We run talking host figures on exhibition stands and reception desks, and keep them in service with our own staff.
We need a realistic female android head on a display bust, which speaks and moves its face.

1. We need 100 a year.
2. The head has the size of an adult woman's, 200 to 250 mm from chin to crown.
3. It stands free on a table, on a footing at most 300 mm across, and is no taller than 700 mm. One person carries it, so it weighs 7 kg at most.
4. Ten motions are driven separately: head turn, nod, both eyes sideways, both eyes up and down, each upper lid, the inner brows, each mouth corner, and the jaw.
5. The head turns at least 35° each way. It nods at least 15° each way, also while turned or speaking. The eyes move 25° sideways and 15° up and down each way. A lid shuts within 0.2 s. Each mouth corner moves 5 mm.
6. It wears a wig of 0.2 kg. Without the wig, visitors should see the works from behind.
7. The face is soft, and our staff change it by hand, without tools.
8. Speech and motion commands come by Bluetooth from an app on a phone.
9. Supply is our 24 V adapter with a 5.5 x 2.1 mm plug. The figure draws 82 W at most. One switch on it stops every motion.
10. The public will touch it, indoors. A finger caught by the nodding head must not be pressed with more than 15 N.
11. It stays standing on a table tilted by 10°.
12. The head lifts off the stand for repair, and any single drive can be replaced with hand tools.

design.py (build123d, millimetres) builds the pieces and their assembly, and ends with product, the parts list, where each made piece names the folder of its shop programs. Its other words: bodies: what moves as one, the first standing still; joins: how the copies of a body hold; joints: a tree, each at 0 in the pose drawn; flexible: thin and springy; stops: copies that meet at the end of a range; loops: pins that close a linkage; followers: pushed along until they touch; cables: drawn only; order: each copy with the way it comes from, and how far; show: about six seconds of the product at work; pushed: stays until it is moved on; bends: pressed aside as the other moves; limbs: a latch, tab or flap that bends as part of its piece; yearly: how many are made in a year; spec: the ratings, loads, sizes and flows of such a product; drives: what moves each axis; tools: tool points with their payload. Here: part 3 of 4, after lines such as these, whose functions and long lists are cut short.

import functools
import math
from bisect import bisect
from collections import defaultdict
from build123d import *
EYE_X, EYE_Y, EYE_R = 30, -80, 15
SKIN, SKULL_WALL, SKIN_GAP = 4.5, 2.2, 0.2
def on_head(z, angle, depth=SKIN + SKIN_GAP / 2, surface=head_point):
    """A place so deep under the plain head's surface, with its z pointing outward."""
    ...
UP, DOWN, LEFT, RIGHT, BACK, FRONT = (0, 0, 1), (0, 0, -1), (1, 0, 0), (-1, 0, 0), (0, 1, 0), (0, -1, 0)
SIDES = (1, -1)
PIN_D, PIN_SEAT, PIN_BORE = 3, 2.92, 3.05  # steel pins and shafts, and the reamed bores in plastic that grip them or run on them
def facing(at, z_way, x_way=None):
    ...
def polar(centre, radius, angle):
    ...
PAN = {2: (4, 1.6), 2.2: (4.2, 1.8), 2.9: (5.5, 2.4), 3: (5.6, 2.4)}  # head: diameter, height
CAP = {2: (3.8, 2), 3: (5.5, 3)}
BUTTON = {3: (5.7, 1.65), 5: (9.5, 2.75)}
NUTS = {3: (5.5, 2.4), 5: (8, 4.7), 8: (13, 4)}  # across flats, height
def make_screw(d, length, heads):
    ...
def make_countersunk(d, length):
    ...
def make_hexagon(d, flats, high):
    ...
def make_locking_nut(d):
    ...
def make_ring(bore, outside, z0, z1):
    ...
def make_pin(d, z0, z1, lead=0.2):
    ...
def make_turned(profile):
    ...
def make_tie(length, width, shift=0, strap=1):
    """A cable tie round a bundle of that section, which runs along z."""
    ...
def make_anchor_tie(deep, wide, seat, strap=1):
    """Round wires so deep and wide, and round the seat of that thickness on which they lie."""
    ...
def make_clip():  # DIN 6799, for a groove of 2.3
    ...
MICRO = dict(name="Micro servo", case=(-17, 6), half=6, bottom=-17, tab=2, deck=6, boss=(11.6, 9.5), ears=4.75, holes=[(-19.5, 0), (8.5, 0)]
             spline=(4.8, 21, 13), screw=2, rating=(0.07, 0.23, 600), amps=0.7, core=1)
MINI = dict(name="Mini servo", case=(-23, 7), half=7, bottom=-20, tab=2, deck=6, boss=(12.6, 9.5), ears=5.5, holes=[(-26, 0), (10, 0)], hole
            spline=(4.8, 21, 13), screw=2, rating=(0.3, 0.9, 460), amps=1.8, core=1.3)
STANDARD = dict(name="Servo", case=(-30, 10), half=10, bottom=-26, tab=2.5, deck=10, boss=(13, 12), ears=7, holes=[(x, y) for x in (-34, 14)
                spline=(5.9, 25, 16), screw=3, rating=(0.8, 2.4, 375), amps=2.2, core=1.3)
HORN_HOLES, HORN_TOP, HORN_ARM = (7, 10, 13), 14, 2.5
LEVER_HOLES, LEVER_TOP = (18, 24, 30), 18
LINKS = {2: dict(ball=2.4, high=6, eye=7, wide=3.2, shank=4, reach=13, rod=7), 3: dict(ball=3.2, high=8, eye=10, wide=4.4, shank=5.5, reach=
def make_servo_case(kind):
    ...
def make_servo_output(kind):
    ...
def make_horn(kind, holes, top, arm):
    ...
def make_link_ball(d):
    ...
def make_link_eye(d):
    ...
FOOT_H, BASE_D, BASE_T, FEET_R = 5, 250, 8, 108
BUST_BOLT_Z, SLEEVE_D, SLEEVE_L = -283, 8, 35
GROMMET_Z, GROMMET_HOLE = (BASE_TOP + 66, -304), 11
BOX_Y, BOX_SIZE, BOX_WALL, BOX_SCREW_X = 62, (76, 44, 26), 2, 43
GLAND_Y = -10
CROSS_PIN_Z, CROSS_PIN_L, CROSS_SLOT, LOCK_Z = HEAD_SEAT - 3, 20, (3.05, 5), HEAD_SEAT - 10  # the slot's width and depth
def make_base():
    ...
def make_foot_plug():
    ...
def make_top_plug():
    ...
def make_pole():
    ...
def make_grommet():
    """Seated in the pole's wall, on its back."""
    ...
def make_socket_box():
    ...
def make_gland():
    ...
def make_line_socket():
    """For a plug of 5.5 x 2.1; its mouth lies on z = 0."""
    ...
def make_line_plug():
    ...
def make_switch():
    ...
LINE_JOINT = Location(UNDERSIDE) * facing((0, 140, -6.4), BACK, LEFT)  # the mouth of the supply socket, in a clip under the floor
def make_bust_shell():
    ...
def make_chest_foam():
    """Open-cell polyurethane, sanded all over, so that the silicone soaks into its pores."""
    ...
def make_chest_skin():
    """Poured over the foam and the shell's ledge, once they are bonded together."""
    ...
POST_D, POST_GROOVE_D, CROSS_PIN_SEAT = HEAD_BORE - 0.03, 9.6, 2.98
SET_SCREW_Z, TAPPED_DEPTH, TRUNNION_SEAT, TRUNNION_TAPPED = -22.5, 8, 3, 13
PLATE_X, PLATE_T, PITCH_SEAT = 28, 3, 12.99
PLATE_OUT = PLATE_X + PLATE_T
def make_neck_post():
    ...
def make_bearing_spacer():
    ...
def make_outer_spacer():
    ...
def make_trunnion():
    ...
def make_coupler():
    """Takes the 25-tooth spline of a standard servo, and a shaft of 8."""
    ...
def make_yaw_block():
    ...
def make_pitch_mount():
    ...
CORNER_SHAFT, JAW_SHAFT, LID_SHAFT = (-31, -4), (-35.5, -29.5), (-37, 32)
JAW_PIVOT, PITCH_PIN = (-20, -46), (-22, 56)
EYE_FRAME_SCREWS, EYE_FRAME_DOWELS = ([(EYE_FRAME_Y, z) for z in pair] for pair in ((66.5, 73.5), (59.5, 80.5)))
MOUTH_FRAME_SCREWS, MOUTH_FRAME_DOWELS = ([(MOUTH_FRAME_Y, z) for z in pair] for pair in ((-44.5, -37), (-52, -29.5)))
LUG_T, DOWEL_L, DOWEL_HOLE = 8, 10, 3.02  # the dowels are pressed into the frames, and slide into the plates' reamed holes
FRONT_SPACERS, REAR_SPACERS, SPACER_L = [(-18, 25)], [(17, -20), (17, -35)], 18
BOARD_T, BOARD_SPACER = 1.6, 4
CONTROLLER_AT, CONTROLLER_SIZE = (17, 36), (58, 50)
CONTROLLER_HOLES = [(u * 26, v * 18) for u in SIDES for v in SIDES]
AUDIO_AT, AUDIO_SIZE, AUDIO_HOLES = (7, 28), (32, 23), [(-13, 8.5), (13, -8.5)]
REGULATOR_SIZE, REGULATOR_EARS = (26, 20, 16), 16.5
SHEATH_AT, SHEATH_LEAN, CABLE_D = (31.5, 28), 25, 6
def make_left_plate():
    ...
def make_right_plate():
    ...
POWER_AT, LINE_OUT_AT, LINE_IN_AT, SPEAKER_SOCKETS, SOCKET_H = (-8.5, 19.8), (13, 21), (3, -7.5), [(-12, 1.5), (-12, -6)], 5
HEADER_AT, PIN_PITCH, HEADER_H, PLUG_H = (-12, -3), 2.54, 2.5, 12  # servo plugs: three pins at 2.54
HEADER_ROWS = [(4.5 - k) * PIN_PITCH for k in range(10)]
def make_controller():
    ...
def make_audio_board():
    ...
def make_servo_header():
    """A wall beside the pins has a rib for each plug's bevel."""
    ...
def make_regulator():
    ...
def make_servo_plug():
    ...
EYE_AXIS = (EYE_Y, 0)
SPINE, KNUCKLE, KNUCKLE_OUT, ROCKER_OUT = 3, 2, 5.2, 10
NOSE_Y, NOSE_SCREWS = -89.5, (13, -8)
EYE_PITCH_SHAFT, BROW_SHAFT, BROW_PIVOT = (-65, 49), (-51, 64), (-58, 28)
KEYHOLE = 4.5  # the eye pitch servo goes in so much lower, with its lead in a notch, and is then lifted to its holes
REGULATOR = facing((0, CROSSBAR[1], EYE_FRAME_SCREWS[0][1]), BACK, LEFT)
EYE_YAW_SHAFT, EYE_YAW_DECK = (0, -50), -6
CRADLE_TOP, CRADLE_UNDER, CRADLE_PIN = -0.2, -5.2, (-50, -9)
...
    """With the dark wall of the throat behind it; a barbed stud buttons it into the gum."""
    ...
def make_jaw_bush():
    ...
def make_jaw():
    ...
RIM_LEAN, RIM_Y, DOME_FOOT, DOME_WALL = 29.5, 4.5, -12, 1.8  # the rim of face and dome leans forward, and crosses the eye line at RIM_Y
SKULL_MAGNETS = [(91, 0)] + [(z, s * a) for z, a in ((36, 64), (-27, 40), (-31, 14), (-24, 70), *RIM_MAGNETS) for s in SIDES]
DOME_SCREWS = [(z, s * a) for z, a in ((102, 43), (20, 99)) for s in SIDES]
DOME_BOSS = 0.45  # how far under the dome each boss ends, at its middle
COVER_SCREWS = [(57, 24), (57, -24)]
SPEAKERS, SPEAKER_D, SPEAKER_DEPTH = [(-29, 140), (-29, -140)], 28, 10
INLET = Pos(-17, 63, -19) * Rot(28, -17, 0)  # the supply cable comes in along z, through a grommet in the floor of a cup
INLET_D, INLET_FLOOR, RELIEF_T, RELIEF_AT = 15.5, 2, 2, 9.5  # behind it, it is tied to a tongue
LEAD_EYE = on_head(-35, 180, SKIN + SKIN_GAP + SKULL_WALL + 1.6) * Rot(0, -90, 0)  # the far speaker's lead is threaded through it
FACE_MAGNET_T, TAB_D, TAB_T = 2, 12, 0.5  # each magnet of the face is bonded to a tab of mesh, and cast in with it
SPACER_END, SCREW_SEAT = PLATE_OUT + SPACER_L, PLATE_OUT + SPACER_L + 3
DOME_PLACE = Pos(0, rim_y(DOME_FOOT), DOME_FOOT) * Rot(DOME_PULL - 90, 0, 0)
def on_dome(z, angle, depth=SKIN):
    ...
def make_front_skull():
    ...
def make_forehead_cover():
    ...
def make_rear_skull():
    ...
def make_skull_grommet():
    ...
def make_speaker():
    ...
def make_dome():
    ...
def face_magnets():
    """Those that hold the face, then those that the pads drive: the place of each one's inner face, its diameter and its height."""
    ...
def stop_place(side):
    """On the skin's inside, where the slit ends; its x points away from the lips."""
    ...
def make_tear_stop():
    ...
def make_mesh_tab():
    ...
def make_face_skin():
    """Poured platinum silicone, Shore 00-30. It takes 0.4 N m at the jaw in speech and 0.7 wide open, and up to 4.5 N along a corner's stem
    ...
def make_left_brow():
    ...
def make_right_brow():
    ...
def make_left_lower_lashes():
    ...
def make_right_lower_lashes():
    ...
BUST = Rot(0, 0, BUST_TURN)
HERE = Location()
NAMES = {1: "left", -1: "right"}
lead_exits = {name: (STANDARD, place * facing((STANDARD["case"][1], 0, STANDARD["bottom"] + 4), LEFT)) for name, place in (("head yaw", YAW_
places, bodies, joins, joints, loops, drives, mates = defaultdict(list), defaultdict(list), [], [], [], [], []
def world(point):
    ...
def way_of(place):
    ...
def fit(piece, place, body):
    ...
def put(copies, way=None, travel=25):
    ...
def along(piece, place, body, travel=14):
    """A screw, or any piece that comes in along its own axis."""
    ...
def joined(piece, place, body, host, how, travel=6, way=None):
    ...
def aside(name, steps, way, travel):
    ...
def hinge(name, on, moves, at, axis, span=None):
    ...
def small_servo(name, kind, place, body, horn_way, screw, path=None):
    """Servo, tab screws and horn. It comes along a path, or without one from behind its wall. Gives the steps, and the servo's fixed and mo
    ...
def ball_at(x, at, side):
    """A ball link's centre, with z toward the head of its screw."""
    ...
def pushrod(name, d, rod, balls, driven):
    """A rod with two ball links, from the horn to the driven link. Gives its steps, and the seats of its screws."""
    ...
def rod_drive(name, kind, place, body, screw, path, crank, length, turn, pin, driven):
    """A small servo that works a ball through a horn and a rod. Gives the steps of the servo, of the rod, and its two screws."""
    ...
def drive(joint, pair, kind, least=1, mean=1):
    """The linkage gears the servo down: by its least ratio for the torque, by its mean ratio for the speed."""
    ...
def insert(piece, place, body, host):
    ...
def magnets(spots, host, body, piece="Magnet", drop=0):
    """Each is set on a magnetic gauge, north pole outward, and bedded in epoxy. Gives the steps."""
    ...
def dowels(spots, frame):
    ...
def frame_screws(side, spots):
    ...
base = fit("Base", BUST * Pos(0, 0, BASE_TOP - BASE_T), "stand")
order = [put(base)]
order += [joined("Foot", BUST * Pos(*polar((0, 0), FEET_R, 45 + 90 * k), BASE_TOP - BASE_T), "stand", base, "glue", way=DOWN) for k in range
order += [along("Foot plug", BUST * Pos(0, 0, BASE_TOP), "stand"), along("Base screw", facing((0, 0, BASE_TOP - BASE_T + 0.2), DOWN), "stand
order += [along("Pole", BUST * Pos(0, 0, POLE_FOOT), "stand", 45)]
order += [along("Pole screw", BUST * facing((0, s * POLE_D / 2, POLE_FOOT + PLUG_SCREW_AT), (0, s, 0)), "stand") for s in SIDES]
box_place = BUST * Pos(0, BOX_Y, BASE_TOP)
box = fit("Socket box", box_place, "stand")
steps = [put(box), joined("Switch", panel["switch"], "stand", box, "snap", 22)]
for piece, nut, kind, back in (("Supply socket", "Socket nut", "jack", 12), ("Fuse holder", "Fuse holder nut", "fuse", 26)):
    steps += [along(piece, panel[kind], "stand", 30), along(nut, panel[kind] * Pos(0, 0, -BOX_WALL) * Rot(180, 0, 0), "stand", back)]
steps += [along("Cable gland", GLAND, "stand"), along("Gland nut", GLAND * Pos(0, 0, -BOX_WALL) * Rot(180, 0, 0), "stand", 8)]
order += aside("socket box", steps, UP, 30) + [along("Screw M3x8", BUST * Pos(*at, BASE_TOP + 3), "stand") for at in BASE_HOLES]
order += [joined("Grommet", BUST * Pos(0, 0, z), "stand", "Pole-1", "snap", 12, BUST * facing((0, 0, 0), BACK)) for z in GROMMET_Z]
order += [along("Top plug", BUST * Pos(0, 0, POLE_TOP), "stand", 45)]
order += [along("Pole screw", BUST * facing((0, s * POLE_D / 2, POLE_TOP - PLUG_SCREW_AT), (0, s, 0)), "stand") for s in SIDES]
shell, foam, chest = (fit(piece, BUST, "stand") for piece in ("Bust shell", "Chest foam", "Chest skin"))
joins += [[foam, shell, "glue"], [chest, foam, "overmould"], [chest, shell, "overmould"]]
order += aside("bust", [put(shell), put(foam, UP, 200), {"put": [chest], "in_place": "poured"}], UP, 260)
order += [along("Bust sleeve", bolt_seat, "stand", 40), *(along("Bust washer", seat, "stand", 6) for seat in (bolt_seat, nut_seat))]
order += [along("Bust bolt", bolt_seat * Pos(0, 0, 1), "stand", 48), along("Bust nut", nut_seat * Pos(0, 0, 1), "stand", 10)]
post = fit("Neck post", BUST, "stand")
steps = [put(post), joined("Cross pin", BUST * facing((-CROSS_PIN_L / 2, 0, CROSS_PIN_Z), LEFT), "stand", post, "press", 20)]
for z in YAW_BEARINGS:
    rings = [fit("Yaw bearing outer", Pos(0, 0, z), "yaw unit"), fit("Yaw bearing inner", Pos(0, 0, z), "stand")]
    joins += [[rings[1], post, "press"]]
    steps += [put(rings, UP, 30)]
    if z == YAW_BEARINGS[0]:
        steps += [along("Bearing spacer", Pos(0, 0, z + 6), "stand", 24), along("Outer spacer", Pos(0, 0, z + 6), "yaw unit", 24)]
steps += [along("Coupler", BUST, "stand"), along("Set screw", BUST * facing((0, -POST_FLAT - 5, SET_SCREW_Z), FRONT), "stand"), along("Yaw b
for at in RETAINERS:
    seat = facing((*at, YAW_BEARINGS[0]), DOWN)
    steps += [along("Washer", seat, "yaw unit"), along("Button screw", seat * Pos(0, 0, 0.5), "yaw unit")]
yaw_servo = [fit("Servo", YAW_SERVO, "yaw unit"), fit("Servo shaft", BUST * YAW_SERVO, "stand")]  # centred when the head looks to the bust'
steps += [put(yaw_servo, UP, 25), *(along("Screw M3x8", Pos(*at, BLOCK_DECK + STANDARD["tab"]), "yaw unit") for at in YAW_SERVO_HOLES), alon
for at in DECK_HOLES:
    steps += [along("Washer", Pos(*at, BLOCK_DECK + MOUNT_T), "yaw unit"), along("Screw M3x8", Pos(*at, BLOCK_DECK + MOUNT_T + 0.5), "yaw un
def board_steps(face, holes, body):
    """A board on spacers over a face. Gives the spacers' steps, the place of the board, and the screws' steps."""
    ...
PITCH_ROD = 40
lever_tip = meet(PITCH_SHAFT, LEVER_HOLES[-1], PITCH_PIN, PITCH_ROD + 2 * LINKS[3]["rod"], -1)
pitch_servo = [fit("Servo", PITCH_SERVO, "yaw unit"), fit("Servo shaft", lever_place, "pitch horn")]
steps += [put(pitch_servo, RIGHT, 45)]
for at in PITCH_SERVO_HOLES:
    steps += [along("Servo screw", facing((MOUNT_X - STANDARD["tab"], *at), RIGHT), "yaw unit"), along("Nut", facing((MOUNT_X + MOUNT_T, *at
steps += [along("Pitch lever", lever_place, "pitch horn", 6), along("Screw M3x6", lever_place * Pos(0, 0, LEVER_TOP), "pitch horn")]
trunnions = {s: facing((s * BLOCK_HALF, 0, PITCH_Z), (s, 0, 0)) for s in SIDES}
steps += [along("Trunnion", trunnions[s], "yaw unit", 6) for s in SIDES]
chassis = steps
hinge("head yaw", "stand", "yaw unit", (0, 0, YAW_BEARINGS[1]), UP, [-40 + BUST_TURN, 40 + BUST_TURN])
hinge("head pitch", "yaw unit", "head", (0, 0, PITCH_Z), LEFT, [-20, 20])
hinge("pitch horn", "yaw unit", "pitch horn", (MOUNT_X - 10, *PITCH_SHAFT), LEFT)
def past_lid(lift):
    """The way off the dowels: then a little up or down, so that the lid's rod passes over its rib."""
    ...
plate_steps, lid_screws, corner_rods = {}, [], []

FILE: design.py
for s in SIDES:
    hand = NAMES[s]
    plate = fit(f"{hand} plate".capitalize(), Location(Plane.YZ.offset(PLATE_X if s > 0 else -PLATE_OUT)), "head")
    outside = lambda at, x_way=None: facing((s * PLATE_OUT, *at), (s, 0, 0), x_way)
    inside = lambda at, x_way: facing((s * (PLATE_X - MICRO["tab"]), *at), (s, 0, 0), x_way)
    rings = [fit("Pitch bearing outer", trunnions[s] * Pos(0, 0, 1), "head"), fit("Pitch bearing inner", trunnions[s] * Pos(0, 0, 1), "yaw unit")]
    joins.append([rings[0], plate, "press"])
    steps = [put(plate), put(rings, (s, 0, 0), 8)]
    for at in FRONT_SPACERS + REAR_SPACERS:
        steps += [along("Skull spacer", outside(at), "head"), along("Spacer screw", facing((s * (PLATE_X + 0.1), *at), (-s, 0, 0)), "head")]
    servo, rod, screws, pair = rod_drive(hand + " lid", MICRO, facing((s * PLATE_X, *LID_SHAFT), (-s, 0, 0), DOWN), "head", "Screw M2x5", [[0, -20, 0]],
                                         HORN_HOLES[2], 25, 1, ball_at(s * (LEVER_X + LINKS[2]["high"] / 2), LID_PIN, s), hand + " lid")
    lid_steps = servo + rod + screws[:1]
    lid_screws += screws[1:]
    hinge(hand + " lid", "head", hand + " lid", (s * 9, *EYE_AXIS), LEFT, [-8, 37])
    drive(hand + " lid", pair, MICRO, 1.2, 1.5)
    servo, rod, screws, pair = rod_drive(hand + " corner", MICRO, inside(CORNER_SHAFT, DOWN), "head", "Screw M2x5", None, HORN_HOLES[0], 20, -1, carrier_place(s) * STEM_BALL, hand + " corner")
    steps += servo + lid_steps
    corner_rods += rod + screws
    joints.append({"name": hand + " corner", "type": "slide", "on": "head", "moves": hand + " corner", "at": world((carrier_place(s) * Pos(0, 0, sum(GUIDE) / 2)).position), "axis": way_of(carrier_place(s)), "range": [0, CORNER_TRAVEL]})
    drive(hand + " corner", pair, MICRO, 130, 9.9)  # N for a N m, and degrees for a mm
    if s < 0:
        servo, jaw_rod, jaw_screws, pair = rod_drive("jaw", MINI, inside(JAW_SHAFT, UP), "head", "Screw M2x5", None, HORN_HOLES[1], 15, 1, ball_at(-OUTSIDE_FACE - LINKS[2]["high"] / 2, JAW_PIN, -1), "jaw")
        spacers, AUDIO, screws = board_steps(outside(AUDIO_AT, FRONT), AUDIO_HOLES, "head")
        steps += [*servo, *spacers, along("Audio board", AUDIO, "head"), *screws]
        hinge("jaw", "head", "jaw", (0, *JAW_PIVOT), LEFT, [0, 12])
        drive("jaw", pair, MINI, 3, 3)
    else:
        spacers, CONTROLLER, screws = board_steps(outside(CONTROLLER_AT, BACK), CONTROLLER_HOLES, "head")
        HEADER = CONTROLLER * Pos(*HEADER_AT, BOARD_T)
        controller = fit("Controller", CONTROLLER, "head")
        steps += [*spacers, *aside("controller", [put(controller), joined("Servo header", HEADER, "head", controller, "solder")], LEFT, 15), *screws]
    plate_steps[s] = aside(hand + " plate", steps, past_lid(1) if s > 0 else RIGHT, 60) + [along("Washer", trunnions[s] * Pos(0, 0, 5), "yaw unit"), along("Trunnion screw", trunnions[s] * Pos(0, 0, 5.5), "yaw unit", 20)]

# The eye unit.
eye_frame, cradle = fit("Eye frame", HERE, "head"), fit("Eye cradle", HERE, "cradle")
servo, pair = small_servo("eye yaw", MICRO, Pos(*EYE_YAW_SHAFT, EYE_YAW_DECK), "cradle", FRONT, "Tapping screw 2.2", [[0, 16, 0]])
horn_pin = along("Horn pin", facing((EYE_YAW_SHAFT[0], EYE_YAW_SHAFT[1] - HORN_HOLES[2], EYE_YAW_DECK + HORN_TOP - HORN_ARM), DOWN), "eye yaw horn", 6)
servo[3:4] = aside("eye yaw horn", [put(servo[3]["put"]), horn_pin], UP, 10)
steps = [put(cradle), insert("Insert M2", facing((BALL_FACE, *CRADLE_PIN), LEFT), "cradle", cradle), *servo]
steps += [{"put": [fit("Tie bar", Pos(0, 0, TAIL_T + 0.2), "tie bar")], "path": [[0, -8, 0], [0, 0, 20]]}]
steps = [put(eye_frame), *dowels(EYE_FRAME_DOWELS, eye_frame), *aside("cradle", steps, BACK, 65), joined("Eye shaft", facing((0, *EYE_AXIS), LEFT), "head", eye_frame, "press", 30)]
hinge("eye pitch", "head", "cradle", (0, *EYE_AXIS), LEFT, [-20, 20])
hinge("eye yaw", "cradle", "left eye", (EYE_X, EYE_Y, CRADLE_UNDER / 2), UP, [-30, 30])
hinge("right eye", "cradle", "right eye", (-EYE_X, EYE_Y, CRADLE_UNDER / 2), UP)
hinge("tie bar", "left eye", "tie bar", (EYE_X, EYE_Y + EYE_TAIL, TAIL_T + 1), UP)
loops += [{"between": ["tie bar", "right eye"], "at": world((-EYE_X, EYE_Y + EYE_TAIL, TAIL_T + 1)), "axis": list(UP)},
          {"between": ["tie bar", "eye yaw horn"], "type": "slot", "at": world((EYE_YAW_SHAFT[0], EYE_YAW_SHAFT[1] - HORN_HOLES[2], TAIL_T + 1.3)), "axis": list(UP), "along": list(BACK)}]
drive("eye yaw", pair, MICRO, 0.9, 0.92)
for s in SIDES:
    hand, centre = NAMES[s], Pos(s * EYE_X, EYE_Y, 0)
    lid = fit(f"{hand} lid".capitalize(), Pos(0, EYE_Y, 0), hand + " lid")
    lashes = joined("Upper lashes", centre * Rot(-LID_EDGE - 0.5, 0, 0) * Rot(0, 0, -132), hand + " lid", lid, "glue", way=FRONT)
    steps += aside(hand + " lid", [put(lid), lashes, insert("Insert M2", facing((s * LEVER_X, *LID_PIN), (s, 0, 0)), hand + " lid", lid)], [[s * 9, 0, 0], [0, 0, 25]], 0)
    steps += [joined("Clip", facing((s * 12.225, *EYE_AXIS), (s, 0, 0), UP), "head", "Eye shaft-1", "snap", 8, DOWN)]
    eyeball, iris_seat = fit("Eyeball", centre, hand + " eye"), centre * facing((0, -IRIS_FLOOR, 0), FRONT)
    eye = [put(eyeball), joined("Iris", iris_seat, hand + " eye", eyeball, "glue"), joined("Pupil", iris_seat, hand + " eye", eyeball, "glue"), joined("Cornea", iris_seat * Pos(0, 0, IRIS_T), hand + " eye", eyeball, "glue")]
    eye += [joined("Insert M2", centre * Pos(0, EYE_TAIL, TAIL_T), hand + " eye", eyeball, "glue")]
    gimbal = fit("Eye gimbal", Pos(s * EYE_X, 0, 0), "cradle")
    eye += [put(gimbal, BACK, 20), joined("Eye pin", centre * Pos(0, 0, -12.5), "cradle", gimbal, "press", 24, DOWN)]  # the eyeball turns on both ends; a punch drives it out from above
    steps += aside(hand + " eye", eye, DOWN, 35) + [along("Tapping screw 2.2", facing((s * EYE_X + u, v, CRADLE_UNDER - GIMBAL_FOOT), DOWN), "cradle", 9) for u, v in GIMBAL_SCREWS]
    steps += [along("Shoulder screw", centre * Pos(0, EYE_TAIL, TAIL_T), hand + " eye", 8)]
rocker = fit("Brow rocker", HERE, "brows")
pads = magnets(map(brow_place, SIDES), rocker, "brows", "Pad magnet", CUP_DEPTH)
steps += aside("brow rocker", [put(rocker), insert("Insert M2", facing((-BALL_FACE, *BROW_PIN), RIGHT), "brows", rocker), *pads], FRONT, 45)
steps += [joined("Brow pin", facing((-ROCKER_OUT, *BROW_PIVOT), LEFT), "head", eye_frame, "press", 2 * ROCKER_OUT + 4)]
ROD_X = BALL_FACE + LINKS[2]["high"] / 2
servo, eye_pitch_rod, eye_pitch_screws, pair = rod_drive("eye pitch", MICRO, facing((SPINE, *EYE_PITCH_SHAFT), LEFT, FRONT), "head", "Tapping screw 2.2", [[0, 0, -KEYHOLE], [24, 0, 0]],
                                                         HORN_HOLES[2], 45, 1, ball_at(ROD_X, CRADLE_PIN, 1), "cradle")
steps += servo
drive("eye pitch", pair, MICRO, 2.25, 2.5)
servo, rod, screws, pair = rod_drive("brow", MICRO, facing((-SPINE, *BROW_SHAFT), RIGHT, BACK), "head", "Tapping screw 2.2", [[0, 0, 24]], HORN_HOLES[1], 25, -1, ball_at(-ROD_X, BROW_PIN, -1), "brows")
steps += servo + rod + screws
hinge("brows", "head", "brows", (0, *BROW_PIVOT), LEFT, [-4, 4])
drive("brows", pair, MICRO, 2.67, 2.9)
steps += [along("Regulator", REGULATOR, "head"), *(along("Tapping screw 2.9", REGULATOR * Pos(s * REGULATOR_EARS, 0, BOARD_T), "head") for s in SIDES)]
chassis += plate_steps[-1] + aside("eye unit", steps, past_lid(-1), 0) + frame_screws(-1, EYE_FRAME_SCREWS)


def denture(name, place, body):
    gum = fit("Gum", place, body)
    steps = aside(name, [put(gum), joined("Teeth", place * Pos(0, 0, GUM_H), body, gum, "glue")], place, 20)
    return gum, steps + [along("Tapping screw 2.2", place * Pos(*at, 2), body, 10) for at in GUM_SCREWS]


# The mouth frame, with the upper teeth and the corners' carriers. Each frame is screwed to the right plate as soon as its dowels are in; the left plate closes both.
frame, stops = fit("Mouth frame", HERE, "head"), []
steps = [put(frame), *dowels(MOUTH_FRAME_DOWELS, frame), *denture("upper teeth", Pos(0, 0, PALATE) * Rot(0, 180, 0), "head")[1]]
for s in SIDES:
    body, place = NAMES[s] + " corner", carrier_place(s)
    carrier, head = fit("Corner carrier" if s > 0 else "Right corner carrier", place, body), fit("Stem head", place, body)
    stem = joined("Stem", place * Pos(0, 0, STEM_FROM), body, carrier, "press", 10)
    joins.append([stem["put"][0], head, "press"])
    steps += aside(body, [put(carrier), *magnets([corner_place(s)], carrier, body, "Pad magnet", CUP_DEPTH), stem], place * Rot(180, 0, 0), 32)
    steps += aside(body + " head", [put(head), insert("Insert M2", place * STEM_BALL_SEAT, body, head)], place, 14)
    stops += [{"joint": body, "at": 0, "between": [head, frame]}, {"joint": body, "at": CORNER_TRAVEL, "between": [carrier, frame]}]
chassis += aside("mouth frame", steps, [[PLATE_T + 1, 0, 0], [0, -60, 0]], 0) + frame_screws(-1, MOUTH_FRAME_SCREWS)
chassis += plate_steps[1] + frame_screws(1, EYE_FRAME_SCREWS + MOUTH_FRAME_SCREWS) + lid_screws + eye_pitch_rod + eye_pitch_screws + corner_rods
rod, heads = pushrod("pitch", 3, "Pitch rod", [ball_at(-PLATE_OUT - LINKS[3]["high"] / 2, at, -1) for at in (lever_tip, PITCH_PIN)], "head")
chassis += aside("pitch rod", rod, RIGHT, 30) + [along("Lever screw", heads[0], "pitch horn"), along("Screw M3x16", heads[1], "head", 20), along("Nut", facing((-PLATE_X, *PITCH_PIN), LEFT), "head", 7)]

# The jaw.
jaw = fit("Jaw", HERE, "jaw")
gum, teeth = denture("lower teeth", Pos(0, LOWER_SETBACK, JAW_SHELF), "jaw")
steps = [put(jaw), insert("Insert M2", facing((-OUTSIDE_FACE, *JAW_PIN), RIGHT), "jaw", jaw), *magnets([on_head(*at) for at in JAW_PADS], jaw, "jaw", "Pad magnet", CUP_DEPTH), *teeth]
steps += [joined("Tongue", Pos(0, LOWER_SETBACK, JAW_SHELF + 2), "jaw", gum, "snap", 25)]
pivots = [facing((s * PLATE_OUT, *JAW_PIVOT), (s, 0, 0)) for s in SIDES]
steps += [put(fit("Jaw bush", at, "head"), at * Rot(180, 0, 0), 8) for at in pivots]
chassis += aside("jaw", steps, DOWN, 50)
for at in pivots:
    chassis += [along("Washer", at * Pos(0, 0, JAW_BUSH[-1][1]), "head"), along("Screw M3x20", at * Pos(0, 0, JAW_BUSH[-1][1] + 0.5), "head", 24), along("Nut", at * Pos(0, 0, -PLATE_T) * Rot(180, 0, 0), "head", 7)]
chassis += jaw_rod + jaw_screws
PLUGS = [HEADER * Pos(0, v, HEADER_H) for v in HEADER_ROWS]
chassis += [joined("Servo plug", at, "head", "Servo header-1", "press", 9) for at in PLUGS]  # held by their spring contacts
order += aside("chassis", chassis, UP, 45) + [along("Lock screw", BUST * facing((0, POST_GROOVE_D / 2 + 6, LOCK_Z), BACK), "stand")]

# Skull, dome and face.
skull = fit("Front skull", HERE, "head")
steps = [put(skull), *magnets([on_head(*at) for at in SKULL_MAGNETS], skull, "head"), *(insert("Insert M3", on_dome(*at) * Pos(0, 0, -DOME_BOSS), "head", skull) for at in DOME_SCREWS)]

steps += [put(fit("Forehead cover", HERE, "head"), FRONT, 40), *(along("Tapping screw 2.2", on_head(*at) * Pos(0, 0, -2.1), "head") for at in COVER_SCREWS)]
order += aside("front skull", steps, FRONT, 135) + [along("Tapping screw 2.9", facing((0, NOSE_Y - 2, z), FRONT), "head") for z in NOSE_SCREWS]
rear = fit("Rear skull", HERE, "head")
steps = [put(rear), *(joined("Speaker", on_head(*at) * Pos(0, 0, 4.6 - SPEAKER_DEPTH), "head", rear, "glue", 8, on_head(*at) * Rot(180, 0, 0)) for at in SPEAKERS)]
steps += [joined("Skull grommet", INLET, "head", rear, "snap", 24, INLET * Rot(180, 0, 0)), {"put": [fit("Relief tie", INLET * Pos(0, 0, RELIEF_AT), "head")], "in_place": "tied"}]
order += aside("rear skull", steps, BACK, 75)
order += [along("Screw M3x8", facing((s * SCREW_SEAT, *at), (s, 0, 0)), "head", 20) for s in SIDES for at in FRONT_SPACERS + REAR_SPACERS]
before_dome = len(order)
order += [along("Dome", DOME_PLACE, "head", 130)]
for at in DOME_SCREWS:
    seat = on_dome(*at, SKIN - DOME_WALL - 0.15)  # the formed wall comes out up to so much thicker
    order += [along("Washer", seat, "head"), along("Screw M3x6", seat * Pos(0, 0, 0.5), "head")]
face = fit("Face skin", HERE, "head")
# All 29 magnets are cast into the skin on their tabs, and come on and off with it. The eight in the pads' cups count to the links that drive them, since the skin stretches between.
cast_in, tabs, bends = [], [], []
for (place, d, high), (mate, body) in zip(face_magnets(), mates[-len(SKULL_MAGNETS):] + mates):
    cast_in.append(fit("Face magnet" if body == "head" else "Skin magnet", place, body))
    tabs.append(joined("Mesh tab", place * Pos(0, 0, high), body, cast_in[-1], "glue"))
    joins.append([cast_in[-1], mate, "magnet"])
    for copy in (cast_in[-1], tabs[-1]["put"][0]):
        if body == "head":
            joins.append([face, copy, "overmould"])
        else:
            bends += [[skin, copy] for skin in (face, "chin")]
tear_stops = [fit("Tear stop", stop_place(s), "head") for s in SIDES]
joins += [[face, copy, "overmould"] for copy in tear_stops]
bends += [["chin", copy] for copy in tear_stops]
# Brows and lashes are bonded to the skin with silicone adhesive.
hair = [joined(f"{NAMES[s]} {piece}".capitalize(), HERE, "head", face, "glue", 15, FRONT) for piece in ("brow", "lower lashes") for s in SIDES]
order += aside("face", [put(cast_in + tear_stops), *tabs, {"put": [face], "in_place": "poured"}, *hair], FRONT, 135)

# Cables
# 24 V 5 A, from a plug-in adapter: socket, 4 A fuse, switch (the stop: it cuts all drives), then a sheathed 2 x 0.75 mm2 cable through
#   the gland and the pole to a socket behind the bust. The head's own cable plugs into it, hangs in a loop that takes up yaw and pitch,
#   and is tied behind a grommet in the rear skull and again to the right plate; its two cores arch to a tie on the eye frame and on to the regulator.
#   Inside the head no supply wire crosses a joint.
# 6 V 15 A, from the regulator, which limits its current: a 2 x 1.5 mm2 pair to the controller's terminal, and through its rail switch to the servo header. Each servo holds
#   its driver and potentiometer, and has a resettable fuse against a short, a shunt, a pulse output and a three-core lead: two standard servos (2.2 A at stall, fuse 2.6 A, 0.33 mm2),
#   the jaw's (1.8 A, fuse 2 A, 0.33 mm2) and seven micro servos (0.7 A, fuse 0.75 A, 0.13 mm2). With all ten stalled, logic and sound, that is 12.2 A, or 3.4 A at 24 V.
#   Four monitors watch the shunts. The processor reads them every 10 ms and backs off a servo that draws more than its move needs: for the nod 0.15 A more, which is 12 N at the nape.
#   A monitor whose running mean (1.7 s) passes 0.4 of a servo's stall current cuts the rail by itself, 0.9 s into a stall; so does a reset of the processor.
# 3.3 V 0.5 A, from the controller's own regulator behind a fuse of 0.75 A: the Bluetooth processor and the monitors. No brakes, fans or further sensors.
# 5.3 V 0.6 A, from 6 V through a fuse of 0.75 A and a diode: the audio board, on a four-core lead with both channels; a pair runs on to each speaker.
def stations(start, route, end):
    """Each body and place or point along a cable; a place's z is the cable's way."""
    return [start, *((body, at) for body, *points in route for at in points), (end[0], end[1] * Rot(180, 0, 0))]


def cable(d, colour, start, route, end):
    """From one (body, place) to another, leaving along the first place's z and arriving against the last one's; the route is (body, point or place, ...), ..."""
    passed = stations(start, route, end)
    spots = [at.position if isinstance(at, Location) else Vector(at) for _, at in passed]
    ways = [at.z_axis.direction if isinstance(at, Location) else (spots[k] - spots[k - 1]).normalized() + (spots[k + 1] - spots[k]).normalized() for k, (_, at) in enumerate(passed)]
    return {"d": d, "finish": colour + " rubber", "through": [[body, world(at), [round(v, 3) for v in way.normalized()]] for (body, _), at, way in zip(passed, spots, ways)]}


def ribbon(d, colours, start, route, end, pitch):
    """Cores side by side, along the x of each place after the start. At the end they have that pitch; along the way they touch each other."""
    middle = cable(d, "", start, route, end)["through"]
    sideways, last, offsets = end[1].x_axis.direction, Vector(middle[-1][2]), []
    for way, (_, at) in zip((Vector(way) for _, _, way in reversed(middle)), reversed(stations(start, route, end))):
        sideways, last = (sideways - (last + way) * (sideways.dot(way) / (1 + last.dot(way)))).normalized(), way
        if isinstance(at, Location) and at is not start[1]:
            sideways = at.x_axis.direction * math.copysign(1, sideways.dot(at.x_axis.direction))
        offsets.insert(0, sideways * (d if offsets else pitch))
    shares = [k - (len(colours) - 1) / 2 for k in range(len(colours))]
    return [{"d": d, "finish": colour + " rubber", "through": [[body, [round(v, 2) for v in Vector(at) + offset * share], way] for (body, at, way), offset in zip(middle, offsets)]}
            for colour, share in zip(colours, shares)]


def lying(seat, deep, aside, run=(-3, 3), turn=0):
    """The places of a wire that lies straight along a tie's seat; a turn of 90 lays a ribbon flat on it."""
    return [seat * Pos(deep, aside, z) * Rot(180 * (run[0] > run[-1]), 0, turn) for z in run]


def tied(piece, place, body, host=None):
    copy = fit(piece, place, body)
    joins.extend([[copy, host, "tie"]] if host else [])
    return {"put": [copy], "in_place": "tied"}


def on_bust(*points):
    return [(BUST * Pos(*at)).position for at in points]


def in_box(*points):
    return [("stand", *((box_place * Pos(*at)).position for at in points))]


def box_tag(at, way=FRONT):
    return "stand", box_place * facing(at, way)


def regulator_tag(x):
    return "head", REGULATOR * facing((x, -REGULATOR_SIZE[1] / 2, 5), FRONT, LEFT)


def bend(centre, angles, radius=22):
    return [(0, *polar(centre, radius, a)) for a in angles]


CABLE_END, (LOW, HIGH) = (0, GLAND_Y, BOX_SIZE[2] - 9), GROMMET_Z
through_pole = [(0, BOX_Y + GLAND_Y, LOW - 30), *bend((BOX_Y + GLAND_Y - 22, LOW - 22), (0, 22.5, 45, 67.5, 90)), *bend((15, LOW + 22), range(270, 179, -15)), *bend((15, HIGH - 22), range(180, 89, -15))]
line_joint = BUST * LINE_JOINT
order += [joined("Line socket", line_joint, "stand", shell, "snap", 14, line_joint * facing((0, 0, 0), BACK))]
order += [joined("Line plug", line_joint, "stand", "Line socket-1", "press", 12)]  # held by its spring contact
SHEATH_SEAT = facing((-PLATE_OUT, *SHEATH_AT), (0, *polar((0, 0), 1, 90 + SHEATH_LEAN)), RIGHT)
SHEATH_END = SHEATH_SEAT * Pos(CABLE_D / 2, 0, 5)
cables = [
    cable(1.6, "red", box_tag((-22.5, 9, 13)), in_box((-18, -1, 12), (-10, -6, 11)), box_tag((-4, 0, 12))),
    cable(1.6, "red", box_tag((2, 5, 13), LEFT), in_box((5, 2, 13), (13, 0, 13)), box_tag((17.5, 4.9, 13))),
    cable(1.6, "red", box_tag((24.5, 4.9, 13)), in_box((20, -6, 9), (8, -10, 7)), box_tag(CABLE_END, DOWN)),
    cable(1.6, "black", box_tag((-25.5, 9, 13)), in_box((-21, -5, 9), (-8, -11, 7)), box_tag(CABLE_END, DOWN)),
    cable(CABLE_D, "black", box_tag(CABLE_END, UP), [("stand", *on_bust(*through_pole), *on_bust(*bend((15, HIGH + 22), (285, 300, 320, 340)), (0, 42.5, -266)))], ("stand", line_joint * facing((0, 0, -32), DOWN))),
    cable(CABLE_D, "black", ("stand", line_joint * Pos(0, 0, 30)),
          [("stand", *on_bust((0, 165, -181), (0, 184, -134))), ("head", *((INLET * Pos(0, 0, z)).position for z in (-12, 0, RELIEF_AT + 3)), *lying(SHEATH_SEAT, CABLE_D / 2, 0, [-3]))],
          ("head", SHEATH_END * Rot(180, 0, 0)))]
ARCH = [(-41, 25, 41.5), (-49, 24, 53.5), (-49, 18, 67), (-47.5, 8.5, 77.5), (-43, -8, 82.5)]  # well outside the pitch lever and its rod
cables += ribbon(1.6, ("red", "black"), ("head", SHEATH_END), [("head", *ARCH, *lying(SUPPLY_SEAT, 0.8, -1, (3, -5), 90), (-14.5, -21, 84.5))], regulator_tag(-8), 4)
supply_ties = [tied("Sheath tie", SHEATH_SEAT, "head", "Right plate-1"), tied("Supply tie", SUPPLY_SEAT, "head", eye_frame)]
supply_ties += [tied("Lead tie", facing(ARCH[k], Vector(ARCH[k + 1]) - Vector(ARCH[k - 1]), head), "head") for k, head in ((1, FRONT), (3, UP))]
order[before_dome:before_dome] = supply_ties
cables += ribbon(2.4, ("red", "black"), regulator_tag(8), [("head", (12, -21, 88), (26, -6, 87), (37, 5, 75))], ("head", CONTROLLER * facing((POWER_AT[0], CONTROLLER_SIZE[1] / 2 - 0.6, BOARD_T + 3.5), BACK, LEFT)), 5.08)

# The servo leads, in the order of their plugs, each up to where it joins the bundle that is tied to the eye frame and crosses over the left plate.
# Only those of the two neck servos cross the nod: they are strapped to the yaw servo's case, and flex in a bow between that tie and the bundle's.
NECK_SEAT, NECK_SIZE = facing((STANDARD["half"], -sum(STANDARD["case"]) / 2, 15), UP, LEFT), (STANDARD["core"], STANDARD["case"][1] - STANDARD["case"][0])
LEADS = {
    "left lid": [("head", (43, -32, 20.5), (44, -25.5, 27), (47, -22, 37), (52, -14, 43.5))],
    "right lid": [("head", (-42, -42.5, 20.5), (-42, -48, 27), (-40, -50, 48), (-33, -49, 70), (-18, -44, 80), (-4, -33, 81), (2, -21, 80), (9, -11.5, 78), (18, -10, 76))],
    "eye pitch": [("head", (-11, -76, 54), (-11, -72, 66), (-9, -58, 77), (2, -43, 80.5), (13, -30, 81), (15, -17, 77))],
    "brow": [("head", (11.5, -40, 68.5), (13.5, -40.5, 76.5), (17, -33, 81), (18, -24, 78), (17.5, -16, 74))],
    "head pitch": [("yaw unit", (14.5, 57, 37.5), (22.5, 49.5, 32), (18, 29, 15), (13.5, 14, 3.5), *lying(NECK_SEAT, 0.65, -3.3, (-3, 2), 90), (18, 5, 30)), ("head", (22, 11, 48), (17, 1, 67), (19, -7, 71.5))],
    "head yaw": [("yaw unit", (4, -15.5, 22.5), (16.5, -11.5, 22.5), (20.5, -8.5, 9), (13.5, -2.5, 4.5), *lying(NECK_SEAT, 0.65, -7.5, (-3, 2), 90), (17, 1, 30)), ("head", (22, 7, 48), (17.5, -2, 65), (20, -8, 69.5))],
    "jaw": [("head", (-7.5, -34.5, -17.5), (-3, -31, -8), *lying(FACE_SEAT, 2, -2, (3, -3)), (2, -28, 42), (15.5, -18.5, 53), (17, -11.5, 64))],
    "right corner": [("head", (-8, -31, -15), (-3, -31, -14), (-1, -31, -4), *lying(FACE_SEAT, 1.5, -0.7, (3, -3)), (3.5, -28, 41), (16.5, -19, 52), (18, -11.5, 63))],
    "eye yaw": [("cradle", (11, -48.5, -20.5)), ("head", (13, -37, -27), (4, -32, -23), (1, -31, -6), *lying(FACE_SEAT, 1.5, 0.7, (3, -3)), (5, -28, 40), (18, -19.5, 51), (19, -11.5, 62))],
    "left corner": [("head", (9, -31, -14), (4, -31, -12.5), (3, -31, -2), *lying(FACE_SEAT, 1.5, 2, (3, -3)), (6.5, -28, 39), (19.5, -20, 50), (19.5, -11.5, 61))]}
BUNDLE_PITCH, BUNDLE_Y, BUNDLE_TOP, PLUG_TOP_X = 1.35, BUNDLE_SEAT.position.Y + BUNDLE_SIZE[0] / 2, 77, PLATE_OUT + BOARD_SPACER + BOARD_T + HEADER_H + PLUG_H
for k, ((name, route), plug) in enumerate(zip(LEADS.items(), PLUGS)):
    (kind, start), lane, top, z = lead_exits[name], PLUG_TOP_X - (k + 1) * BUNDLE_PITCH + 2, BUNDLE_TOP - k * BUNDLE_PITCH, plug.position.Z
    bundle = [facing((x, BUNDLE_Y, high), way, BACK) for x, high, way in ((TIE_X - TONGUE_ROOT, top, LEFT), (lane - 5, top, LEFT), (lane, top - 5, DOWN))]
    route = route + [("head", *(bundle + [(lane, BUNDLE_Y, z + 8), (PLUG_TOP_X + 1.5, BUNDLE_Y, z)]) * (k > 0), (PLUG_TOP_X + 6.2, -2, z))]
    cables += ribbon(kind["core"], ("#4a2c20", "red", "orange"), (route[0][0], start), route, ("head", plug * Pos(0, 0, PLUG_H)), PIN_PITCH)
chassis += [tied("Neck tie", NECK_SEAT, "yaw unit", yaw_servo[0]), tied("Face tie", FACE_SEAT, "head", eye_frame), tied("Cable tie", BUNDLE_SEAT, "head", eye_frame)]
audio_lead = [(49.5, 25, 60), (48.5, 9, 72), (42, -6, 78), *lying(BUNDLE_SEAT, 2, 6.1, (3, -4)), (10, -7, 80.5), (-10, -12, 80), *lying(SUPPLY_SEAT, 1, 1.6, (-5, 3)), (-44, -14, 74), (-49, -7, 58), (-51.5, 1, 29)]
cables += [cable(2, "black", ("head", CONTROLLER * Pos(*LINE_OUT_AT, BOARD_T + SOCKET_H)), [("head", *audio_lead)], ("head", AUDIO * Pos(*LINE_IN_AT, BOARD_T + SOCKET_H)))]
far_speaker = [(-48, 30, 18), (-40, 42, -4), (-25, 47, -22), (-12, 54, -30), *lying(LEAD_EYE, 0, 0, (-2, 2)), (17, 48, -24)]
for at, socket, route in zip(SPEAKERS, SPEAKER_SOCKETS, (far_speaker, [(-45, 27, 8), (-36, 34, -12)])):
    cables += ribbon(1, ("red", "black"), ("head", AUDIO * Pos(*socket, BOARD_T + SOCKET_H)), [("head", (-47, 22, AUDIO_AT[1] + socket[1] - 2), *route)], ("head", on_head(*at) * Pos(0, 0, -0.9 - SPEAKER_DEPTH) * Rot(180, 0, 0)), 6)


def copies(piece, shape):
    return [place * shape for place in places[piece]]


if __name__ == "__main__":
    assembly = Compound(children=[
        *copies("Base", make_base()),  # Base
        *copies("Foot plug", make_foot_plug()),  # Foot plug
        *copies("Pole", make_pole()),  # Pole
        *copies("Top plug", make_top_plug()),  # Top plug
        *copies("Socket box", make_socket_box()),  # Socket box
        *copies("Bust shell", make_bust_shell()),  # Bust shell
        *copies("Chest foam", make_chest_foam()),  # Chest foam
        *copies("Chest skin", make_chest_skin()),  # Chest skin
        *copies("Neck post", make_neck_post()),  # Neck post
        *copies("Yaw block", make_yaw_block()),  # Yaw block
        *copies("Bearing spacer", make_bearing_spacer()),  # Bearing spacer
        *copies("Outer spacer", make_outer_spacer()),  # Outer spacer
        *copies("Pitch mount", make_pitch_mount()),  # Pitch mount
        *copies("Trunnion", make_trunnion()),  # Trunnion
        *copies("Left plate", make_left_plate()),  # Left plate
        *copies("Right plate", make_right_plate()),  # Right plate
        *copies("Controller", make_controller()),  # Controller
        *copies("Audio board", make_audio_board()),  # Audio board
        *copies("Eye frame", make_eye_frame()),  # Eye frame
        *copies("Eye cradle", make_eye_cradle()),  # Eye cradle
        *copies("Eye gimbal", make_eye_gimbal()),  # Eye gimbal
        *copies("Eye shaft", make_eye_shaft()),  # Eye shaft
        *copies("Tie bar", make_tie_bar()),  # Tie bar
        *copies("Eyeball", make_eyeball()),  # Eyeball
        *copies("Iris", make_iris()),  # Iris
        *copies("Pupil", make_pupil()),  # Pupil
        *copies("Cornea", make_cornea()),  # Cornea
        *copies("Left lid", make_left_lid()),  # Left lid
        *copies("Right lid", make_right_lid()),  # Right lid
        *copies("Brow rocker", make_brow_rocker()),  # Brow rocker
        *copies("Mouth frame", make_mouth_frame()),  # Mouth frame
        *copies("Corner carrier", make_corner_carrier()),  # Corner carrier
        *copies("Right corner carrier", make_right_corner_carrier()),  # Right corner carrier
        *copies("Stem head", make_stem_head()),  # Stem head
        *copies("Gum", make_gum()),  # Gum
        *copies("Teeth", make_teeth()),  # Teeth
        *copies("Tongue", make_tongue()),  # Tongue
        *copies("Jaw", make_jaw()),  # Jaw
        *copies("Jaw bush", make_jaw_bush()),  # Jaw bush
        *copies("Front skull", make_front_skull()),  # Front skull
        *copies("Forehead cover", make_forehead_cover()),  # Forehead cover
        *copies("Rear skull", make_rear_skull()),  # Rear skull
        *copies("Dome", make_dome()),  # Dome
        *copies("Face skin", make_face_skin()),  # Face skin
        *copies("Mesh tab", make_mesh_tab()),  # Mesh tab
        *copies("Tear stop", make_tear_stop()),  # Tear stop
        *copies("Foot", make_turned([(0, -FOOT_H), (16.8, -FOOT_H), (20, 0), (0, 0)])),  # Foot
        *copies("Grommet", make_grommet()),  # Grommet
        *copies("Skull grommet", make_skull_grommet()),  # Skull grommet
        *copies("Switch", make_switch()),  # Switch
        *copies("Supply socket", make_turned([(0, -13), (6.5, -13), (6.5, -8), (8, -8), (8, 0), (10, 0), (10, 2), (5.7, 2), (5.7, -7), (0, -7)])),  # Supply socket
        *copies("Socket nut", make_hexagon(8, *NUTS[8])),  # Socket nut
        *copies("Fuse holder", make_turned([(0, -22), (10, -22), (10, -10), (12, -10), (12, 0), (15, 0), (15, 2), (11, 2), (11, 8), (0, 8)])),  # Fuse holder
        *copies("Fuse holder nut", make_hexagon(12, 15, 3)),  # Fuse holder nut
        *copies("Cable gland", make_gland()),  # Cable gland
        *copies("Gland nut", make_hexagon(12, 15, 3)),  # Gland nut
        *copies("Servo", make_servo_case(STANDARD)),  # Servo
        *copies("Servo shaft", make_servo_output(STANDARD)),  # Servo shaft
        *copies("Mini servo", make_servo_case(MINI)),  # Mini servo
        *copies("Mini servo shaft", make_servo_output(MINI)),  # Mini servo shaft
        *copies("Micro servo", make_servo_case(MICRO)),  # Micro servo
        *copies("Micro servo shaft", make_servo_output(MICRO)),  # Micro servo shaft
        *copies("Coupler", make_coupler()),  # Coupler
        *copies("Pitch lever", make_horn(STANDARD, LEVER_HOLES, LEVER_TOP, 3)),  # Pitch lever
        *copies("Horn", make_horn(MICRO, HORN_HOLES, HORN_TOP, HORN_ARM)),  # Horn
        *copies("Link eye", make_link_eye(2)),  # Link eye
        *copies("Link ball", make_link_ball(2)),  # Link ball
        *copies("Large link eye", make_link_eye(3)),  # Large link eye
        *copies("Large link ball", make_link_ball(3)),  # Large link ball
        *copies("Rod 15", make_pin(2, -15, 0)),  # Rod 15
        *copies("Rod 20", make_pin(2, -20, 0)),  # Rod 20
        *copies("Rod 25", make_pin(2, -25, 0)),  # Rod 25
        *copies("Rod 45", make_pin(2, -45, 0)),  # Rod 45
        *copies("Pitch rod", make_pin(3, -PITCH_ROD, 0)),  # Pitch rod
        *copies("Yaw bearing outer", make_ring(15.9, 24, 0, 6)),  # Yaw bearing outer
        *copies("Yaw bearing inner", make_ring(12, 15.8, 0, 6)),  # Yaw bearing inner
        *copies("Pitch bearing outer", make_turned([(7.7, 0), (13, 0), (13, 3), (15, 3), (15, 4), (7.7, 4)])),  # Pitch bearing outer
        *copies("Pitch bearing inner", make_ring(5, 7.6, 0, 4)),  # Pitch bearing inner
        *copies("Regulator", make_regulator()),  # Regulator
        *copies("Servo header", make_servo_header()),  # Servo header
        *copies("Servo plug", make_servo_plug()),  # Servo plug
        *copies("Cable tie", make_anchor_tie(*BUNDLE_SIZE, TONGUE_T)),  # Cable tie
        *copies("Supply tie", make_anchor_tie(*SUPPLY_SIZE, TONGUE_T)),  # Supply tie
        *copies("Face tie", make_anchor_tie(*FACE_SIZE, TONGUE_T)),  # Face tie
        *copies("Sheath tie", make_anchor_tie(CABLE_D, CABLE_D, PLATE_T)),  # Sheath tie
        *copies("Neck tie", make_anchor_tie(*NECK_SIZE, 2 * STANDARD["half"], 0.9)),  # Neck tie
        *copies("Lead tie", make_tie(3.4, 2.4)),  # Lead tie
        *copies("Relief tie", make_tie(CABLE_D + RELIEF_T + 0.1, CABLE_D + 0.1, -RELIEF_T / 2)),  # Relief tie
        *copies("Line socket", make_line_socket()),  # Line socket
        *copies("Line plug", make_line_plug()),  # Line plug
        *copies("Bust sleeve", make_ring(5.3, SLEEVE_D, -SLEEVE_L, 0)),  # Bust sleeve
        *copies("Bust washer", make_ring(5.3, 10, 0, 1)),  # Bust washer
        *copies("Speaker", make_speaker()),  # Speaker
        *copies("Board spacer", make_ring(2.2, 4, 0, BOARD_SPACER)),  # Board spacer
        *copies("Skull spacer", make_hexagon(3, 5.5, SPACER_L)),  # Skull spacer
        *copies("Magnet", make_pin(8, 0, 3)),  # Magnet
        *copies("Pad magnet", make_pin(6, 0, 3)),  # Pad magnet
        *copies("Face magnet", make_pin(8, 0, FACE_MAGNET_T)),  # Face magnet
        *copies("Skin magnet", make_pin(6, 0, 3)),  # Skin magnet
        *copies("Left brow", make_left_brow()),  # Left brow
        *copies("Right brow", make_right_brow()),  # Right brow
        *copies("Upper lashes", make_upper_lashes()),  # Upper lashes
        *copies("Left lower lashes", make_left_lower_lashes()),  # Left lower lashes
        *copies("Right lower lashes", make_right_lower_lashes()),  # Right lower lashes
        *copies("Eye pin", make_pin(PIN_D, 0, 20)),  # Eye pin
        *copies("Brow pin", make_pin(PIN_D, 0, 2 * ROCKER_OUT)),  # Brow pin
        *copies("Stem", make_pin(PIN_D, 0, STEM_L)),  # Stem
        *copies("Dowel", make_pin(PIN_D, 0, DOWEL_L)),  # Dowel
        *copies("Cross pin", make_pin(PIN_D, 0, CROSS_PIN_L)),  # Cross pin
        *copies("Clip", make_clip()),  # Clip
        *copies("Shoulder screw", make_turned([(0, -2.5), (2, -2.5), (2, 0), (3, 0), (3, 2.4), (5, 2.4), (5, 4), (0, 4)])),  # Shoulder screw
        *copies("Insert M2", make_ring(2, 3, -3, 0)),  # Insert M2
        *copies("Insert M3", make_ring(3, 4, -4, 0)),  # Insert M3
        *copies("Base screw", make_countersunk(8, 30)),  # Base screw
        *copies("Spacer screw", make_countersunk(3, 8)),  # Spacer screw
        *copies("Pole screw", make_screw(5, 8, BUTTON)),  # Pole screw
        *copies("Button screw", make_screw(3, 6, BUTTON)),  # Button screw
        *copies("Bust bolt", make_screw(5, 45, BUTTON)),  # Bust bolt
        *copies("Trunnion screw", make_screw(3, 16, CAP)),  # Trunnion screw
        *copies("Horn pin", make_screw(2, 3, CAP)),  # Horn pin
        *copies("Screw M3x6", make_screw(3, 6, PAN)),  # Screw M3x6
        *copies("Screw M3x8", make_screw(3, 8, PAN)),  # Screw M3x8
        *copies("Servo screw", make_screw(3, 10, PAN)),  # Servo screw
        *copies("Lever screw", make_screw(3, 12, PAN)),  # Lever screw
        *copies("Screw M3x16", make_screw(3, 16, PAN)),  # Screw M3x16
        *copies("Screw M3x20", make_screw(3, 20, PAN)),  # Screw M3x20
        *copies("Horn screw", make_screw(2, 4, PAN)),  # Horn screw
        *copies("Screw M2x5", make_screw(2, 5, PAN)),  # Screw M2x5
        *copies("Screw M2x8", make_screw(2, 8, PAN)),  # Screw M2x8
        *copies("Link screw", make_screw(2, 10, PAN)),  # Link screw
        *copies("Tapping screw 2.2", make_screw(2.2, 6.5, PAN)),  # Tapping screw 2.2
        *copies("Tapping screw 2.9", make_screw(2.9, 9.5, PAN)),  # Tapping screw 2.9
        *copies("Set screw", make_pin(4, -5, 0, 0.4)),  # Set screw
        *copies("Lock screw", make_pin(4, -6, 0, 0.4)),  # Lock screw
        *copies("Washer", make_ring(3.2, 7, 0, 0.5)),  # Washer
        *copies("Nut", make_locking_nut(3)),  # Nut
        *copies("Bust nut", make_locking_nut(5)),  # Bust nut
    ])


def thread(d, pitch, z0, z1, x=0, male=False):
    return {"male": male, "d": d, "pitch": pitch, "from": [x, 0, z0], "to": [x, 0, z1]}


def link_thread(d):
    return {"male": False, "d": d, "pitch": {2: 0.4, 3: 0.5}[d], "from": [LINKS[d]["reach"], 0, 0], "to": [LINKS[d]["rod"] - 1, 0, 0]}


SKIN_TONE = "#b97d58 rubber"
SERVO = "standard digital servo 40 x 20 x 38, metal gears, 6 V 2.2 A, 2.4 N m"
MINI_SERVO = "mini digital servo 30 x 14 x 30, coreless, steel gears, 6 V 1.8 A, 0.9 N m"
MICRO_SERVO = "micro digital servo 23 x 12 x 27, metal gears, 6 V 0.7 A, 0.23 N m"
product = {
    "name": "Android head on a display bust",
    "yearly": 100,
    "pieces": {
        "Base": {"folder": "base", "material": "mild steel S235", "finish": "white paint"},
        "Foot plug": {"folder": "foot_plug", "material": "aluminium 6061-T6", "finish": "aluminium"},
        "Pole": {"folder": "pole", "material": "aluminium 6061-T6", "finish": "#0a55b4 paint"},

        "Top plug": {"folder": "top_plug", "material": "aluminium 6061-T6", "finish": "aluminium"},
        "Socket box": {"folder": "socket_box", "material": "PA12", "finish": "white plastic"},
        "Bust shell": {"folder": "bust_shell", "material": "PA12", "finish": "white paint"},
        "Chest foam": {"folder": "chest_foam", "material": "foam", "finish": "#e8dfc0 foam"},
        "Chest skin": {"folder": "chest_skin", "material": "silicone", "finish": SKIN_TONE},
        "Neck post": {"folder": "neck_post", "material": "steel C45", "finish": "zinc steel"},
        "Yaw block": {"folder": "yaw_block", "material": "aluminium 6061-T6", "finish": "aluminium"},
        "Bearing spacer": {"folder": "bearing_spacer", "material": "aluminium 6061-T6", "finish": "aluminium"},
        "Outer spacer": {"folder": "outer_spacer", "material": "aluminium 6061-T6", "finish": "aluminium"},
        "Pitch mount": {"folder": "pitch_mount", "material": "aluminium 5052-H32", "finish": "aluminium"},
        "Trunnion": {"folder": "trunnion", "material": "stainless steel 303", "finish": "stainless steel"},
        "Left plate": {"folder": "left_plate", "material": "aluminium 5052-H32", "finish": "aluminium"},
        "Right plate": {"folder": "right_plate", "material": "aluminium 5052-H32", "finish": "aluminium"},
        "Controller": {"folder": "controller", "material": "FR4", "finish": "green plastic"},
        "Audio board": {"folder": "audio_board", "material": "FR4", "finish": "blue plastic"},
        "Eye frame": {"folder": "eye_frame", "material": "PA12", "finish": "white plastic"},
        "Eye cradle": {"folder": "eye_cradle", "material": "PA12", "finish": "black plastic"},
        "Eye gimbal": {"folder": "eye_gimbal", "material": "PA12", "finish": "black plastic"},
        "Eye shaft": {"folder": "eye_shaft", "material": "stainless steel 303", "finish": "stainless steel"},
        "Tie bar": {"folder": "tie_bar", "material": "PA12", "finish": "black plastic"},
        "Eyeball": {"folder": "eyeball", "material": "resin", "finish": "#d9d2cd plastic"},
        "Iris": {"folder": "iris", "material": "resin", "finish": "#3b382f plastic"},
        "Pupil": {"folder": "pupil", "material": "resin", "finish": "black plastic"},
        "Cornea": {"folder": "cornea", "material": "resin", "finish": "clear"},
        "Left lid": {"folder": "left_lid", "material": "PA12", "finish": "#3d2526 paint"},
        "Right lid": {"folder": "right_lid", "material": "PA12", "finish": "#3d2526 paint"},
        "Brow rocker": {"folder": "brow_rocker", "material": "PA12", "finish": "black plastic"},
        "Mouth frame": {"folder": "mouth_frame", "material": "PA12", "finish": "white plastic"},
        "Corner carrier": {"folder": "corner_carrier", "material": "PA12", "finish": "black plastic"},
        "Right corner carrier": {"folder": "right_corner_carrier", "material": "PA12", "finish": "black plastic"},
        "Stem head": {"folder": "stem_head", "material": "PA12", "finish": "black plastic"},
        "Gum": {"folder": "gum", "material": "resin", "finish": "#9a4254 plastic"},
        "Teeth": {"folder": "teeth", "material": "resin", "finish": "#e9e2d4 plastic"},
        "Tongue": {"folder": "tongue", "material": "silicone", "finish": "#7c2f3a rubber"},
        "Jaw": {"folder": "jaw", "material": "PA12", "finish": "white plastic"},
        "Jaw bush": {"folder": "jaw_bush", "material": "brass C360", "finish": "brass"},
        "Front skull": {"folder": "front_skull", "material": "PA12", "finish": "white plastic"},
        "Forehead cover": {"folder": "forehead_cover", "material": "resin", "finish": "clear"},
        "Rear skull": {"folder": "rear_skull", "material": "PA12", "finish": "white plastic"},
        "Dome": {"folder": "dome", "material": "PETG", "finish": "clear"},
        "Face skin": {"folder": "face_skin", "material": "silicone", "finish": SKIN_TONE},
        "Mesh tab": {"folder": "mesh_tab", "material": "fabric", "finish": "white fabric", "flexible": True},
        "Tear stop": {"folder": "tear_stop", "material": "fabric", "finish": "white fabric", "flexible": True},
        "Foot": {"bought": "FOOT 20x5"},
        "Grommet": {"bought": "rubber grommet 7 x 11 x 2", "finish": "black rubber", "material": "rubber", "grams": 0.7},
        "Skull grommet": {"bought": "rubber grommet 7 x 11 x 2", "finish": "black rubber", "material": "rubber", "grams": 0.7},
        "Switch": {"bought": "SWITCH rocker"},
        "Supply socket": {"bought": "JACK 5.5x2.1"},
        "Socket nut": {"bought": "ISO4035 M8x1"},
        "Fuse holder": {"bought": "panel fuse holder with 5 x 20 fuse, 4 A slow", "finish": "black plastic", "material": "PBT-GF30", "grams": 5, "threads": [thread(12, 1, 0, -10, male=True)]},
        "Fuse holder nut": {"bought": "panel nut M12 x 1", "finish": "zinc steel", "material": "steel", "grams": 1.5, "threads": [thread(12, 1, 0, 3)]},
        "Cable gland": {"bought": "cable gland M12 x 1.5, for 3 to 6.5 mm", "finish": "black plastic", "material": "PA6", "grams": 2, "threads": [thread(12, 1.5, 0, -8, male=True)]},
        "Gland nut": {"bought": "gland nut M12 x 1.5", "finish": "black plastic", "material": "PA6", "grams": 0.3, "threads": [thread(12, 1.5, 0, 3)]},
        "Servo": {"bought": SERVO, "finish": "black paint", "material": "aluminium", "grams": 58},
        "Servo shaft": {"bought": SERVO, "finish": "steel", "material": "steel", "grams": 1.8, "threads": [thread(3, 0.5, 16, 10)]},
        "Mini servo": {"bought": MINI_SERVO, "finish": "black paint", "material": "aluminium", "grams": 27},
        "Mini servo shaft": {"bought": MINI_SERVO, "finish": "steel", "material": "steel", "grams": 1, "threads": [thread(2, 0.4, 13, 7)]},
        "Micro servo": {"bought": MICRO_SERVO, "finish": "black paint", "material": "aluminium", "grams": 12.5},
        "Micro servo shaft": {"bought": MICRO_SERVO, "finish": "steel", "material": "steel", "grams": 1, "threads": [thread(2, 0.4, 13, 7)]},
        "Coupler": {"bought": "servo coupler, 25 teeth to 8 mm shaft", "finish": "aluminium", "material": "aluminium", "grams": 5, "threads": [{"male": False, "d": 4, "pitch": 0.7, "from": [0, -7.5, SET_SCREW_Z], "to": [0, -4, SET_SCREW_Z]}]},
        "Pitch lever": {"bought": "servo arm, 25 teeth, 30 mm, M3", "finish": "#1560c8 paint", "material": "aluminium", "grams": 2.5, "threads": [thread(3, 0.5, LEVER_TOP, LEVER_TOP - 3, r) for r in LEVER_HOLES]},
        "Horn": {"bought": "micro servo arm, 21 teeth, 13 mm, M2", "finish": "#1560c8 paint", "material": "aluminium", "grams": 0.7, "threads": [thread(2, 0.4, HORN_TOP, HORN_TOP - HORN_ARM, r) for r in HORN_HOLES]},
        "Link eye": {"bought": "ball link M2, ball 4.8", "finish": "black plastic", "material": "PA6", "grams": 0.2, "threads": [link_thread(2)]},
        "Link ball": {"bought": "ball link M2, ball 4.8", "finish": "brass", "material": "brass", "grams": 0.4},
        "Large link eye": {"bought": "ball link M3, ball 6.4", "finish": "white plastic", "material": "PA6", "grams": 0.5, "threads": [link_thread(3)]},
        "Large link ball": {"bought": "ball link M3, ball 6.4", "finish": "steel", "material": "steel", "grams": 0.9},
        "Rod 15": {"bought": "ROD M2x15"},
        "Rod 20": {"bought": "ROD M2x20"},
        "Rod 25": {"bought": "ROD M2x25"},
        "Rod 45": {"bought": "ROD M2x45"},
        "Pitch rod": {"bought": "ROD M3x40"},
        "Yaw bearing outer": {"bought": "BEARING 6901"},
        "Yaw bearing inner": {"bought": "BEARING 6901"},
        "Pitch bearing outer": {"bought": "flanged ball bearing F695ZZ, 5 x 13 x 4", "finish": "steel", "material": "steel", "grams": 2},
        "Pitch bearing inner": {"bought": "flanged ball bearing F695ZZ, 5 x 13 x 4", "finish": "steel", "material": "steel", "grams": 0.7},
        "Regulator": {"bought": "step-down regulator module 24 V to 6 V 15 A, current-limited", "finish": "black paint", "material": "aluminium", "grams": 22},
        "Servo header": {"bought": "keyed pin header 3 x 10, pitch 2.54", "finish": "black plastic", "material": "PBT-GF30", "grams": 2},
        "Servo plug": {"bought": "servo plug, 3 poles, pitch 2.54", "finish": "black plastic", "material": "PA6", "grams": 0.4},
        "Cable tie": {"bought": "cable tie 2.5 x 100, cut off", "finish": "white plastic", "material": "PA6", "grams": 0.15},
        "Supply tie": {"bought": "cable tie 2.5 x 100, cut off short", "finish": "white plastic", "material": "PA6", "grams": 0.1},
        "Face tie": {"bought": "cable tie 2.5 x 100, cut off short", "finish": "white plastic", "material": "PA6", "grams": 0.1},
        "Sheath tie": {"bought": "cable tie 2.5 x 100, cut off short", "finish": "white plastic", "material": "PA6", "grams": 0.13},
        "Neck tie": {"bought": "cable tie 2.5 x 160, cut off", "finish": "black plastic", "material": "PA6", "grams": 0.35},
        "Lead tie": {"bought": "cable tie 2.5 x 100, cut off short", "finish": "white plastic", "material": "PA6", "grams": 0.1},
        "Relief tie": {"bought": "cable tie 2.5 x 100, cut off short", "finish": "white plastic", "material": "PA6", "grams": 0.1},
        "Line socket": {"bought": "DC line socket 5.5 x 2.1, 24 V 5 A", "finish": "black plastic", "material": "PVC", "grams": 4},
        "Line plug": {"bought": "DC plug 5.5 x 2.1, 24 V 5 A", "finish": "black plastic", "material": "PVC", "grams": 4},
        "Bust sleeve": {"bought": "spacer sleeve 5.3 x 8 x 35", "finish": "zinc steel", "material": "steel", "grams": 7.7},
        "Bust washer": {"bought": "ISO7089 M5"},
        "Speaker": {"bought": "loudspeaker 28 mm, 8 ohm 1 W", "finish": "black plastic", "material": "steel", "grams": 6},
        "Board spacer": {"bought": "nylon spacer 2.2 x 4 x 4", "finish": "white plastic", "material": "PA6", "grams": 0.04},
        "Skull spacer": {"bought": "hexagon spacer M3 x 18, tapped through", "finish": "aluminium", "material": "aluminium", "grams": 0.9, "threads": [thread(3, 0.5, 0, SPACER_L)]},
        "Magnet": {"bought": "MAGNET 8x3"},
        "Pad magnet": {"bought": "MAGNET 6x3"},
        "Face magnet": {"bought": "MAGNET 8x2"},
        "Skin magnet": {"bought": "MAGNET 6x3"},
        "Left brow": {"bought": "eyebrow of fibre on lace, left", "finish": "#33282a fabric", "material": "fabric", "grams": 0.2, "flexible": True},
        "Right brow": {"bought": "eyebrow of fibre on lace, right", "finish": "#33282a fabric", "material": "fabric", "grams": 0.2, "flexible": True},
